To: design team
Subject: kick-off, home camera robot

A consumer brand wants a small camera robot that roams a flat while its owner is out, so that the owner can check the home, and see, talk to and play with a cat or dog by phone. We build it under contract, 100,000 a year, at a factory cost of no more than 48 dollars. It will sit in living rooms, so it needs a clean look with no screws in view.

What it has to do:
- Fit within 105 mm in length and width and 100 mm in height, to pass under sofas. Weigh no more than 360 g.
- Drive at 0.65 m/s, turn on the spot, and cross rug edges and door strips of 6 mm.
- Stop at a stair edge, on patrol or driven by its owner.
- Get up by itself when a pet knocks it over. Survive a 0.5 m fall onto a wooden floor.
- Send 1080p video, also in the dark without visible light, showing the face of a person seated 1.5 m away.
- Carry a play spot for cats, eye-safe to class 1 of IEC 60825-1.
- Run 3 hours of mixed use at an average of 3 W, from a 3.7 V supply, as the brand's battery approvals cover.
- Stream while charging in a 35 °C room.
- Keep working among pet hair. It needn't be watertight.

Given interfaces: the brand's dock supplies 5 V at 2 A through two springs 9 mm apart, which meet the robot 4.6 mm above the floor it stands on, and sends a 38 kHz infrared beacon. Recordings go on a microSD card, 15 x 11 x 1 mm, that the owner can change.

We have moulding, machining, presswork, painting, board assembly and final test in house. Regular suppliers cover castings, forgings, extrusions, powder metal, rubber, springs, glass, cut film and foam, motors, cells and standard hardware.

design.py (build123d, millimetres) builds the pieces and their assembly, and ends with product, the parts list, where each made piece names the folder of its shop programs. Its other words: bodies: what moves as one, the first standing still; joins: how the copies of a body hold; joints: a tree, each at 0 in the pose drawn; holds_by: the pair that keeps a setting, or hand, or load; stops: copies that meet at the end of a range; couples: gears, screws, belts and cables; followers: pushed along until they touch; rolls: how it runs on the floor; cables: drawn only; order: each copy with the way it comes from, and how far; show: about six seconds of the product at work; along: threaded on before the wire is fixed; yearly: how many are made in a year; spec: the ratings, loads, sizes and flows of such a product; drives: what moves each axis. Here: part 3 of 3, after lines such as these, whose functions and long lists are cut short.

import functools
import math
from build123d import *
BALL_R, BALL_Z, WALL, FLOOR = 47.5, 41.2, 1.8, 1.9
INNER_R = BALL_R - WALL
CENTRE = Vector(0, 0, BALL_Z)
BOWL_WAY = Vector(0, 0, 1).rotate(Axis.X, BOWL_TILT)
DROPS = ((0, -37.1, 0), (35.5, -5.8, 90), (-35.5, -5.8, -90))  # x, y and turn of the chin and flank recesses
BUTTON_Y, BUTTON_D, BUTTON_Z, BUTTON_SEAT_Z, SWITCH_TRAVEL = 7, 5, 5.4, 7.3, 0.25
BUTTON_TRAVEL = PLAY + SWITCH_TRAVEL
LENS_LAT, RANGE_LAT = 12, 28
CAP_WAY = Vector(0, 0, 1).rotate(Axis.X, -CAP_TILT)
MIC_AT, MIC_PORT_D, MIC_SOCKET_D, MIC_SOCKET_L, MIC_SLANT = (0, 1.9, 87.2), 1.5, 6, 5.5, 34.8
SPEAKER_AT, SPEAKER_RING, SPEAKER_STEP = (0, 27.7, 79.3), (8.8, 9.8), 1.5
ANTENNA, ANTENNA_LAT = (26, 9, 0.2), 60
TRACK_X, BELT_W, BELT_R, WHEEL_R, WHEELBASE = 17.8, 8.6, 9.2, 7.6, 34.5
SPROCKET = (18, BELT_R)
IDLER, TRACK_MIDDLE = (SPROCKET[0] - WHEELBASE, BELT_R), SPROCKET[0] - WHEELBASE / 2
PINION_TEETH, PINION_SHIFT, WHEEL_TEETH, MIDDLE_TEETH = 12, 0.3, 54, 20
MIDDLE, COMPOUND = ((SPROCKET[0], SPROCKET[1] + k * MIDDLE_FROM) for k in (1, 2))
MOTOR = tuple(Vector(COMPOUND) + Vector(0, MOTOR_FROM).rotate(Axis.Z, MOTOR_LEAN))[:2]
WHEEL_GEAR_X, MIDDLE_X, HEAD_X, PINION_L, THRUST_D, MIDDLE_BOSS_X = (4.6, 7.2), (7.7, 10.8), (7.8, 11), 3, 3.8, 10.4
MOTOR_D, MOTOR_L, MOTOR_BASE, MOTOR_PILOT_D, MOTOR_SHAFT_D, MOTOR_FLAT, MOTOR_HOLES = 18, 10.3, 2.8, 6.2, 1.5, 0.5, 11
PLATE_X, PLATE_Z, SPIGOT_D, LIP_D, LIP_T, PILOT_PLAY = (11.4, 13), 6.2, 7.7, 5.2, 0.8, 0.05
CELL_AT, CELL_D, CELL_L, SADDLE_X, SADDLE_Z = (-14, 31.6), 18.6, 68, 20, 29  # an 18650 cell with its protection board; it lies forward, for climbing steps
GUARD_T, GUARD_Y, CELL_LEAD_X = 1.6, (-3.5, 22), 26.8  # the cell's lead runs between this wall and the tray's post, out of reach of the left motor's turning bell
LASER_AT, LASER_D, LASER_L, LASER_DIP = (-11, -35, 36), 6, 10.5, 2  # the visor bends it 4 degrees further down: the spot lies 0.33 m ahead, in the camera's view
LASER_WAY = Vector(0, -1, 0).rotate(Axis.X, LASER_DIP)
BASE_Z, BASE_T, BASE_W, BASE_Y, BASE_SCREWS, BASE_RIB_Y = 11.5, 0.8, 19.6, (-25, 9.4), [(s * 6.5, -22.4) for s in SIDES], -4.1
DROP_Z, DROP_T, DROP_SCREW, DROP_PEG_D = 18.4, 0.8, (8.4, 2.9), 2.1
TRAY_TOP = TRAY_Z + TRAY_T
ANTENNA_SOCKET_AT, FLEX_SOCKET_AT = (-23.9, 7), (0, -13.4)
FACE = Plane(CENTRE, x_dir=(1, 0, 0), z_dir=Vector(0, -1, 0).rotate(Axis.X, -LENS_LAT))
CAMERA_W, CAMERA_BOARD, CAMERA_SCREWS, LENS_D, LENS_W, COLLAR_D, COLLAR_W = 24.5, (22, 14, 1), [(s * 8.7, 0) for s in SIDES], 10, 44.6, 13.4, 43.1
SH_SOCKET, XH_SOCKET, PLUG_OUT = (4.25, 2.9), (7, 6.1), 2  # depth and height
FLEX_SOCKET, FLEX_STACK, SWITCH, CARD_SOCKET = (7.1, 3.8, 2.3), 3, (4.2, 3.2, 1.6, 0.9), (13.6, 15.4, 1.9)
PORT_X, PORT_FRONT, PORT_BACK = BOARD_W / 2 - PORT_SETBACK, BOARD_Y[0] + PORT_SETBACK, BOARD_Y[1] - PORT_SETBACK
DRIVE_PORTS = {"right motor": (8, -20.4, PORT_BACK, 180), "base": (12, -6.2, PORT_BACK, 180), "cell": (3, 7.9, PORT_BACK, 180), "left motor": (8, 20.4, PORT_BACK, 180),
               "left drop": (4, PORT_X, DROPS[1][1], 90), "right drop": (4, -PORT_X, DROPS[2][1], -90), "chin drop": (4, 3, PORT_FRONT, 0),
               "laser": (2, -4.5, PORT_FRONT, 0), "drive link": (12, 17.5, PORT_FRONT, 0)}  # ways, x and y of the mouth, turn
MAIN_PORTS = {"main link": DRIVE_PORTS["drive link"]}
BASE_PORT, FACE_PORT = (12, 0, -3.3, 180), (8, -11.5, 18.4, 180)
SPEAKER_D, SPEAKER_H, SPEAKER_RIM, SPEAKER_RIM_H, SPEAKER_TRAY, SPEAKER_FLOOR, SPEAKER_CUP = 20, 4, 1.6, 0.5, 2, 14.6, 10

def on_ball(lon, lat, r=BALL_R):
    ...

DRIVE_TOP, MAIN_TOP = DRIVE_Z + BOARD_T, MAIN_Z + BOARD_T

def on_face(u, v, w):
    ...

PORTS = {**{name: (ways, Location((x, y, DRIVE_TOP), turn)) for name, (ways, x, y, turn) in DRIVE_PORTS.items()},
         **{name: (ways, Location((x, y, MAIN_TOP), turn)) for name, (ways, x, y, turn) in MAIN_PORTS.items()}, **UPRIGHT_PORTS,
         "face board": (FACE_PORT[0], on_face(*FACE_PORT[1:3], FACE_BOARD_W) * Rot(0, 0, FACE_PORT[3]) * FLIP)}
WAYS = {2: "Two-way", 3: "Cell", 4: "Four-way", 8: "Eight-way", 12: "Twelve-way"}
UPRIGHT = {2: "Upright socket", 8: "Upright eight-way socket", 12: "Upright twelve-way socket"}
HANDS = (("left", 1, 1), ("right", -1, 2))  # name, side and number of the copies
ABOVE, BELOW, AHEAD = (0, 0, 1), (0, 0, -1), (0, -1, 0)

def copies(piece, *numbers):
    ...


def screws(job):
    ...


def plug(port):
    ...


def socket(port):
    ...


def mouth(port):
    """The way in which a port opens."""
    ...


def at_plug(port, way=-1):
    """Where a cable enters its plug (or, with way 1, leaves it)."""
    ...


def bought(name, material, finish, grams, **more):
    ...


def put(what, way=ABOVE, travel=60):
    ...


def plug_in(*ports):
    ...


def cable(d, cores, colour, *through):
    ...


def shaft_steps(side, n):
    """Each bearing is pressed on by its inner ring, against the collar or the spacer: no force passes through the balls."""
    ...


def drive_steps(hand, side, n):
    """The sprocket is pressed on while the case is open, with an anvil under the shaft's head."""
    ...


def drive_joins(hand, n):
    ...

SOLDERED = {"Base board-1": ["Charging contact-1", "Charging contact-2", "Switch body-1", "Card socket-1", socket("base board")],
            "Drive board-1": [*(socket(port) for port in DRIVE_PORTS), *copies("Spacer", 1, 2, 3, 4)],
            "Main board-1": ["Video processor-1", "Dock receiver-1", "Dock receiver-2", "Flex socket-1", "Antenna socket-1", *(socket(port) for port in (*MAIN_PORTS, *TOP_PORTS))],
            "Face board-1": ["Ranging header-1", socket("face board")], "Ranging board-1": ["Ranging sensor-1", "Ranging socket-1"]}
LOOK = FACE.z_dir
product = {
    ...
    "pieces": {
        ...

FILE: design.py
        "Antenna socket": bought("coaxial socket U.FL", "brass", "gold", 0.02),
        "Antenna plug": bought("coaxial plug U.FL", "brass", "gold", 0.05),
        **{name: bought(f"socket JST SH, {ways} ways, top entry, 1 A", "plastic", "ivory plastic", round(0.03 * ways, 2)) for ways, name in UPRIGHT.items()},
        **{f"{name} {half}": bought(f"{half} JST {'XH' if ways == 3 else 'SH'}, {ways} ways, {3 if ways == 3 else 1} A", "plastic", finish, round(0.03 * ways * (1 + 4 * (ways == 3)), 2))
           for ways, name in WAYS.items() for half, finish in (("socket", "ivory plastic"), ("plug", "white plastic"))},
        "Spacer": bought("solder-on spacer 4.35 x 8, bore 2.25, tinned steel, Wuerth 9774080943", "steel", "zinc steel", 0.7),
        "Tapping screw": {"bought": "TAPPING 2x6"},
        "Board screw": {"bought": "TAPPING 2x16"},
        "Machine screw": {"bought": "ISO7045 M2x4"},  # with a locking patch on the thread
    },
    "bodies": {
        "body": ["Bowl-1"],
        **{f"{hand} {name}": parts for hand, _, n in HANDS for name, parts in (
            ("sprocket", [f"Sprocket-{n}", f"Drive shaft-{n}", f"Bearing spacer-{n}", *copies("Bearing inner ring", 2 * n - 1, 2 * n)]),
            ("middle gear", [f"Middle gear-{n}"]), ("gear", [f"Compound gear-{n}"]), ("rotor", [f"Motor rotor-{n}", f"Pinion-{n}"]), ("idler", [f"Idler-{n}"]))},
        "button": ["Power button-1"],
        "plunger": ["Switch plunger-1"],
    },
    "joins": [
        # flats drive sprocket and pinion, and the well's wall keeps the sprocket on; retaining compound holds the bearings' outer rings against their lip
        *(join for hand, _, n in HANDS for join in drive_joins(hand, n)),
        *([part, board, "solder"] for board, parts in SOLDERED.items() for part in parts),
        *([plug(port), socket(port), "press"] for port in PORTS),
        *([window, "Bowl-1", "glue"] for window in copies("Drop window", 1, 2, 3)),
        *([f"Sensor baffle-{n}", f"Drop sensor board-{n}", "glue"] for n in (1, 2, 3)),
        ["Card plug-1", "Bowl-1", "snap"],
        ["Memory card-1", "Card socket-1", "press"],  # the socket's hinged lid locks it in
        ["Antenna plug-1", "Antenna socket-1", "press"], ["Flex plug-1", "Flex socket-1", "press"],  # they click into grooves
        ["Ranging socket-1", "Ranging header-1", "press"],
        # foams, diffusers, thermal pad, foil and antenna are self-adhesive
        ["Ranging gasket-1", "Ranging sensor-1", "glue"], ["Heat spreader-1", "Thermal pad-1", "glue"], ["Heat bridge-1", "Heat spreader-1", "glue"], ["Heat foil-1", "Cap-1", "glue"],
        ["Lens bezel-1", "Visor-1", "glue"], ["Lens window-1", "Lens bezel-1", "glue"], ["Ranging window-1", "Visor-1", "glue"],
        ["Microphone boot-1", "Cap-1", "press"], ["Microphone-1", "Microphone boot-1", "press"], ["Speaker-1", "Cap-1", "glue"], ["Antenna-1", "Cap-1", "glue"],
        ["Laser module-1", "Chassis-1", "glue"], ["Cell pad-1", "Tray-1", "glue"], ["Light seal-1", "Front carrier-1", "glue"],
        ["Thermal pad-1", "Video processor-1", "glue"], ["Heart diffuser-1", "Front carrier-1", "glue"], ["Icon diffuser-1", "Front carrier-1", "glue"], ["Cap-1", "Tray-1", "snap"],
    ],
    "joints": [
        *({"name": f"{hand} {joint}", "type": "hinge", "on": "body", "moves": f"{hand} {body}", "at": [side * x, *axle], "axis": [1, 0, 0]} for hand, side, _ in HANDS
          for joint, body, x, axle in (("track", "sprocket", TRACK_X, SPROCKET), ("middle gear", "middle gear", MIDDLE_X[0], MIDDLE), ("gear", "gear", MIDDLE_X[0], COMPOUND),
                                       ("rotor", "rotor", PLATE_X[1], MOTOR), ("idler", "idler", TRACK_X, IDLER))),
        # the switch's dome pushes the plunger back; the button then drops through its play by its own weight
        {"name": "power button", "type": "slide", "on": "body", "moves": "button", "at": [0, BUTTON_Y, BUTTON_SEAT_Z], "axis": [0, 0, 1], "range": [0, BUTTON_TRAVEL], "holds_by": "hand"},
        {"name": "switch", "type": "slide", "on": "body", "moves": "plunger", "at": [0, BUTTON_Y, BASE_Z], "axis": [0, 0, 1], "range": [0, SWITCH_TRAVEL]},
    ],
    "stops": [{"joint": "power button", "at": 0, "between": ["Power button-1", "Bowl-1"]}, {"joint": "switch", "at": SWITCH_TRAVEL, "between": ["Switch plunger-1", "Switch body-1"]}],
    "followers": [{"joint": "switch", "between": ["Switch plunger-1", "Power button-1"], "toward": -1}],
    # the gears run in grease inside their shut cases
    "couples": [couple for hand, _, n in HANDS for couple in (
        {"follows": f"{hand} middle gear", "drive": f"{hand} track", "ratio": -PINION_TEETH / MIDDLE_TEETH, "between": [f"Middle gear-{n}", f"Drive shaft-{n}"]},
        {"follows": f"{hand} gear", "drive": f"{hand} middle gear", "ratio": -MIDDLE_TEETH / PINION_TEETH, "between": [f"Compound gear-{n}", f"Middle gear-{n}"]},
        {"follows": f"{hand} rotor", "drive": f"{hand} gear", "ratio": -WHEEL_TEETH / PINION_TEETH, "between": [f"Pinion-{n}", f"Compound gear-{n}"]},
        {"follows": f"{hand} idler", "drive": f"{hand} track", "between": [f"Idler-{n}", f"Sprocket-{n}"], "belt": f"Track belt-{n}"})],
    # 6.8 mN m an ampere through 4.5 : 1; 5300 degrees a second at 52.6 mm a turn are 0.77 m/s, which the controller holds to 0.65
    "drives": [{"joint": f"{hand} track", "by": [f"Motor stator-{n}", f"Motor rotor-{n}"], "rated": 0.012, "peak": 0.023, "speed": 5300} for hand, _, n in HANDS],
    # The belts, not the wheels, touch the floor; run against each other, they turn the robot on the spot
    "rolls": {"along": [0, -1, 0], "wheels": [[f"{hand} {joint}", f"{wheel}-{n}"] for hand, _, n in HANDS for joint, wheel in (("track", "Sprocket"), ("idler", "Idler"))]},

    # Rails: DOCK 5 V 2 A, from the contacts through a resettable fuse, a MOSFET that blocks reversed poles and the base harness to the drive board's switching charger.
    #        VBAT 3.7 V, from the charger, which joins it to the cell (3 A plug, 3 A fuse): both motor bridges, and through a 1.5 A fuse and the link the main board;
    #        from there through a 350 mA fuse the lamps. It carries 0.8 A on average, and 3 A for the half second in which both motors take their 1 A to speed up.
    #        3.3 V 0.3 A on the drive board: controller and gyro, and through a load switch and a 350 mA fuse Hall sensors, drop sensors and laser.
    #        3.3 V on the main board, stepped up or down so that it holds while the cell sags; 1.8 and 0.9 V: processor, radio, camera, card.
    # Off, the charger parts the cell from VBAT, and takes some 10 microamperes itself; the power button or the dock wakes it.
    # Heat: streaming on the dock makes 2.5 W. Bridge and foil lead 0.8 W of it into the cap; the rest warms the inside by 17 K. Charger and cell work to 60 C, and the charger stops at 57 by the cell's thermistor.
    # Each motor: an STSPIN233 on the drive board, by its eight-way lead (three phases, three Hall signals and their supply).
    # Drop sensors: analogue inputs of the controller, by four-way leads. Laser: a transistor on the drive board, by its two-way lead.
    # Power button and card: the base harness. Lamps and ranging sensor: the face lead. Camera, speaker, microphone, antenna: the main board.
    # There is no stop button. At an edge, a lost link or the power button the bridges stay on and brake with reverse current, at 3.5 m/s2 (8 mN m a track; it would tip at 4),
    # and then hold the robot with their low sides shut. They go on standby only at a stall, or while it leans over 45 degrees.
    # If it comes to rest on its chin, the belts' ends still bear on the floor, and a forward pulse of 8 mN m a track for 0.1 s sets it back.
    # Base harness, link and face lead are ribbons and the camera's lead a flex, each given by its thickness; the antenna's two cores are a coaxial lead
    # The drop sensors' leads are soldered to their boards and relieved by a dab of glue
    "cables": [
        *(cable(1.6, 8, "black", ((side * (PLATE_X[1] + MOTOR_BASE / 2), MOTOR[0] + MOTOR_D / 2, MOTOR[1]), (0, 1, 0)), ((side * 16, 29, 32), (side * 0.2, 1, 0.4)),
                ((side * 19, 37, 43), (side * 0.15, 0, 1)), at_plug(f"{hand} motor")) for hand, side, _ in HANDS),
        *(cable(1.2, 4, "grey", ((x, y, DROP_Z + DROP_T), ABOVE), ((x, y, TRAY_TOP), ABOVE), at_plug(f"{hand} drop")) for (hand, _, _), (x, y, _) in zip(HANDS, DROPS[1:])),
        cable(1.2, 4, "grey", ((*DROPS[0][:2], DROP_Z + DROP_T), ABOVE), ((1, -30, 30), (0.1, 0.7, 0.7)), ((2.5, -23.6, 37.5), (0.1, 0.5, 0.8)), ((3, -22, 44), ABOVE), at_plug("chin drop")),
        cable(1, 2, "red", (Vector(LASER_AT) - LASER_WAY * LASER_L / 2 + (1.8, 0, 0), -LASER_WAY), ((-6, -23.6, 38), (0.5, 0.6, 0.6)), ((-4.5, -21.8, 44), ABOVE), at_plug("laser")),
        cable(2, 3, "red", ((CELL_LEAD_X, CELL_AT[0] + CELL_D / 2, CELL_AT[1]), (0, 1, 0)), ((CELL_LEAD_X, GUARD_Y[1], 37), (0, 1, 0.1)), ((20, 30.5, 38), (-1, 0.4, 0)),
              ((9, 37.5, 45), (-0.3, 0, 1)), at_plug("cell")),
        cable(1, 12, "grey", at_plug("base board", 1), ((0, BASE_PORT[2], 33), ABOVE), ((0, 3, 38.5), (0, 1, 0)), ((-1, 29, 38.5), (-0.1, 1, 0)), ((-4.5, 36.5, 45), (-0.2, 0, 1)), at_plug("base")),
        cable(1, 12, "grey", at_plug("drive link", 1), ((MAIN_PORTS["main link"][1], PORT_FRONT - PLUG_OUT - 4.6, (DRIVE_TOP + MAIN_TOP + SH_SOCKET[1]) / 2), ABOVE), at_plug("main link")),
        # face lead and flex rise in untwisted loops, and are plugged in from above once the face is screwed on; both sockets of the face lead have way 1 on the robot's right
        cable(1, 8, "grey", at_plug("face board", 1), ((-12.2, -17.6, 74), (0, 1, 0)), at_plug("main face")),
        cable(0.3, 20, "orange", (on_face(0, 5, CAMERA_W - 0.15).position, FACE.y_dir), ((0, -21.6, 63), ABOVE), ((0, -19.8, 68), (0, 1, 0)), ((0, -18, 64), BELOW),
              ((0, FLEX_SOCKET_AT[1] - FLEX_SOCKET[1] / 2, MAIN_TOP + FLEX_STACK + 0.15), (0, 1, 0))),
        # the cap's three leads lie in loops, so that they can be plugged in with the cap lifted
        cable(1, 2, "red", (Vector(SPEAKER_AT) - CAP_WAY * (SPEAKER_TRAY + 0.5) + (6.2, 0, 0), -CAP_WAY), ((11, 17, 68.5), (0.3, -1, -0.1)), ((11, -2, 69), (0.1, -1, 0.1)),
              ((18, -8, 72), (1, 0.1, 0.2)), ((22.5, 1, 72), (0, 1, -0.3)), at_plug("speaker")),
        cable(1, 2, "black", (Vector(MIC_AT) - CAP_WAY * (MIC_SOCKET_L + 0.2), -CAP_WAY), ((4.5, -7, 76), (1, 0.2, -0.3)), ((6, 2, 73), (-0.7, 1, -0.1)), ((-8, 3, 73), (-1, -0.6, 0)),
              at_plug("microphone")),
        cable(0.8, 2, "black", (on_ball(0, ANTENNA_LAT, INNER_R - ANTENNA[2]), (0, 0.5, -1)), ((-5, -13, 76), (-0.6, 1, 0.1)), ((-16, 0, 78), (-1, 0.1, -0.2)), ((-23, -7, 70), (-0.1, -0.5, -1)),
              ((ANTENNA_SOCKET_AT[0], -2, 61), (0, 1, -0.3)), ((ANTENNA_SOCKET_AT[0], ANTENNA_SOCKET_AT[1] - 4, MAIN_TOP + 1.7), (0, 1, 0))),
    ],
    "order": [
        *({"group": f"{hand} shaft", "steps": shaft_steps(side, n)} for hand, side, n in HANDS),
        *({"group": f"{hand} drive", "steps": drive_steps(hand, side, n)} for hand, side, n in HANDS),
        {"group": "base board", "steps": [{"put": ["Base board-1"]}, put(socket("base board")), put(["Switch body-1", "Switch plunger-1"], BELOW),
                                          put(["Card socket-1", "Charging contact-1", "Charging contact-2"], BELOW), put("Memory card-1", BELOW)]},
        {"group": "running gear", "steps": [{"put": ["Chassis-1"]}, put("Ballast-1", BELOW), put(copies("Machine screw", 5, 6)), put("@left drive", BELOW), put("@right drive", BELOW),
                                            put(screws("frame"), BELOW), put("@base board", BELOW), put(screws("base"), BELOW), put(plug("base board")),
                                            put(copies("Drop sensor board", 1, 2, 3), BELOW), put(screws("drop"), BELOW), put(copies("Sensor baffle", 1, 2, 3), BELOW), put("Laser module-1")]},
        {"group": "tray", "steps": [{"put": ["Tray-1"]}, put("Cell pad-1", BELOW)]},
        {"group": "drive board", "steps": [{"put": ["Drive board-1"]}, put(SOLDERED["Drive board-1"])]},
        {"group": "main board", "steps": [{"put": ["Main board-1"]}, put(SOLDERED["Main board-1"]), put("Thermal pad-1"), put("Heat spreader-1")]},
        {"group": "face board", "steps": [{"put": ["Face board-1"]}, put("Ranging header-1", LOOK), put(socket("face board"), -LOOK), put(plug("face board"), mouth("face board"))]},
        {"group": "ranging board", "steps": [{"put": ["Ranging board-1"]}, put("Ranging socket-1", -LOOK), put("Ranging sensor-1", LOOK), put("Ranging gasket-1", LOOK)]},
        {"group": "face", "steps": [{"put": ["Front carrier-1"]}, put(["Heart diffuser-1", "Icon diffuser-1"], LOOK), put("@face board", -LOOK), put(screws("face"), -LOOK),
                                    put("@ranging board", LOOK), put("Camera-1", -LOOK), put(screws("camera"), -LOOK), put("Light seal-1", LOOK)]},
        {"group": "visor", "steps": [{"put": ["Visor-1"]}, put("Lens bezel-1", LOOK), put("Lens window-1", LOOK), put("Ranging window-1", on_ball(0, RANGE_LAT, 1) - CENTRE)]},
        {"group": "microphone", "steps": [{"put": ["Microphone boot-1"]}, put("Microphone-1", -CAP_WAY)]},
        {"group": "cap", "steps": [{"put": ["Cap-1"]}, put("Heat foil-1", -CAP_WAY), put("@microphone", -CAP_WAY), put(["Speaker-1", "Antenna-1"], -CAP_WAY)]},
        {"put": ["Bowl-1"]}, put(copies("Drop window", 1, 2, 3), BELOW), put("Card plug-1", -BOWL_WAY), put("Power button-1"), put("@running gear"), put(screws("bowl"), BELOW),
        put("Battery-1"), put("@tray"), put(screws("tray")),
        # both boards slide down the tray's guides and are screwed fast before any lead is plugged in; the cell's comes last
        put("@drive board"), put("@main board"), put(copies("Board screw", 1, 2, 3, 4)), *plug_in(*(port for port in (*DRIVE_PORTS, *MAIN_PORTS) if port != "cell")),
        put("@face"), put(screws("carrier"), AHEAD), put([plug("main face"), "Flex plug-1"]), *plug_in("cell"), put("@visor", BOWL_WAY), put(screws("visor")), put("Heat bridge-1"),
        put([plug("speaker"), plug("microphone"), "Antenna plug-1"]), put("@cap", CAP_WAY),  # these plugs hang on the cap's leads, as all plugs do on theirs
    ],
    "show": [{"light": True, "seconds": 0.5}, {"move": {"roll": 150}, "seconds": 1.5}, {"move": {"roll": -60}, "seconds": 2}, {"move": {"roll": 0}, "seconds": 1},
             {"move": {"power button": BUTTON_TRAVEL}, "seconds": 0.4}, {"move": {"power button": 0}, "light": False, "seconds": 0.4}],
    "spec": {"size": [2 * BALL_R, 2 * BALL_R, 89.2], "grams": 325, "volts": 3.7, "watts": 3, "run_hours": 3},
}
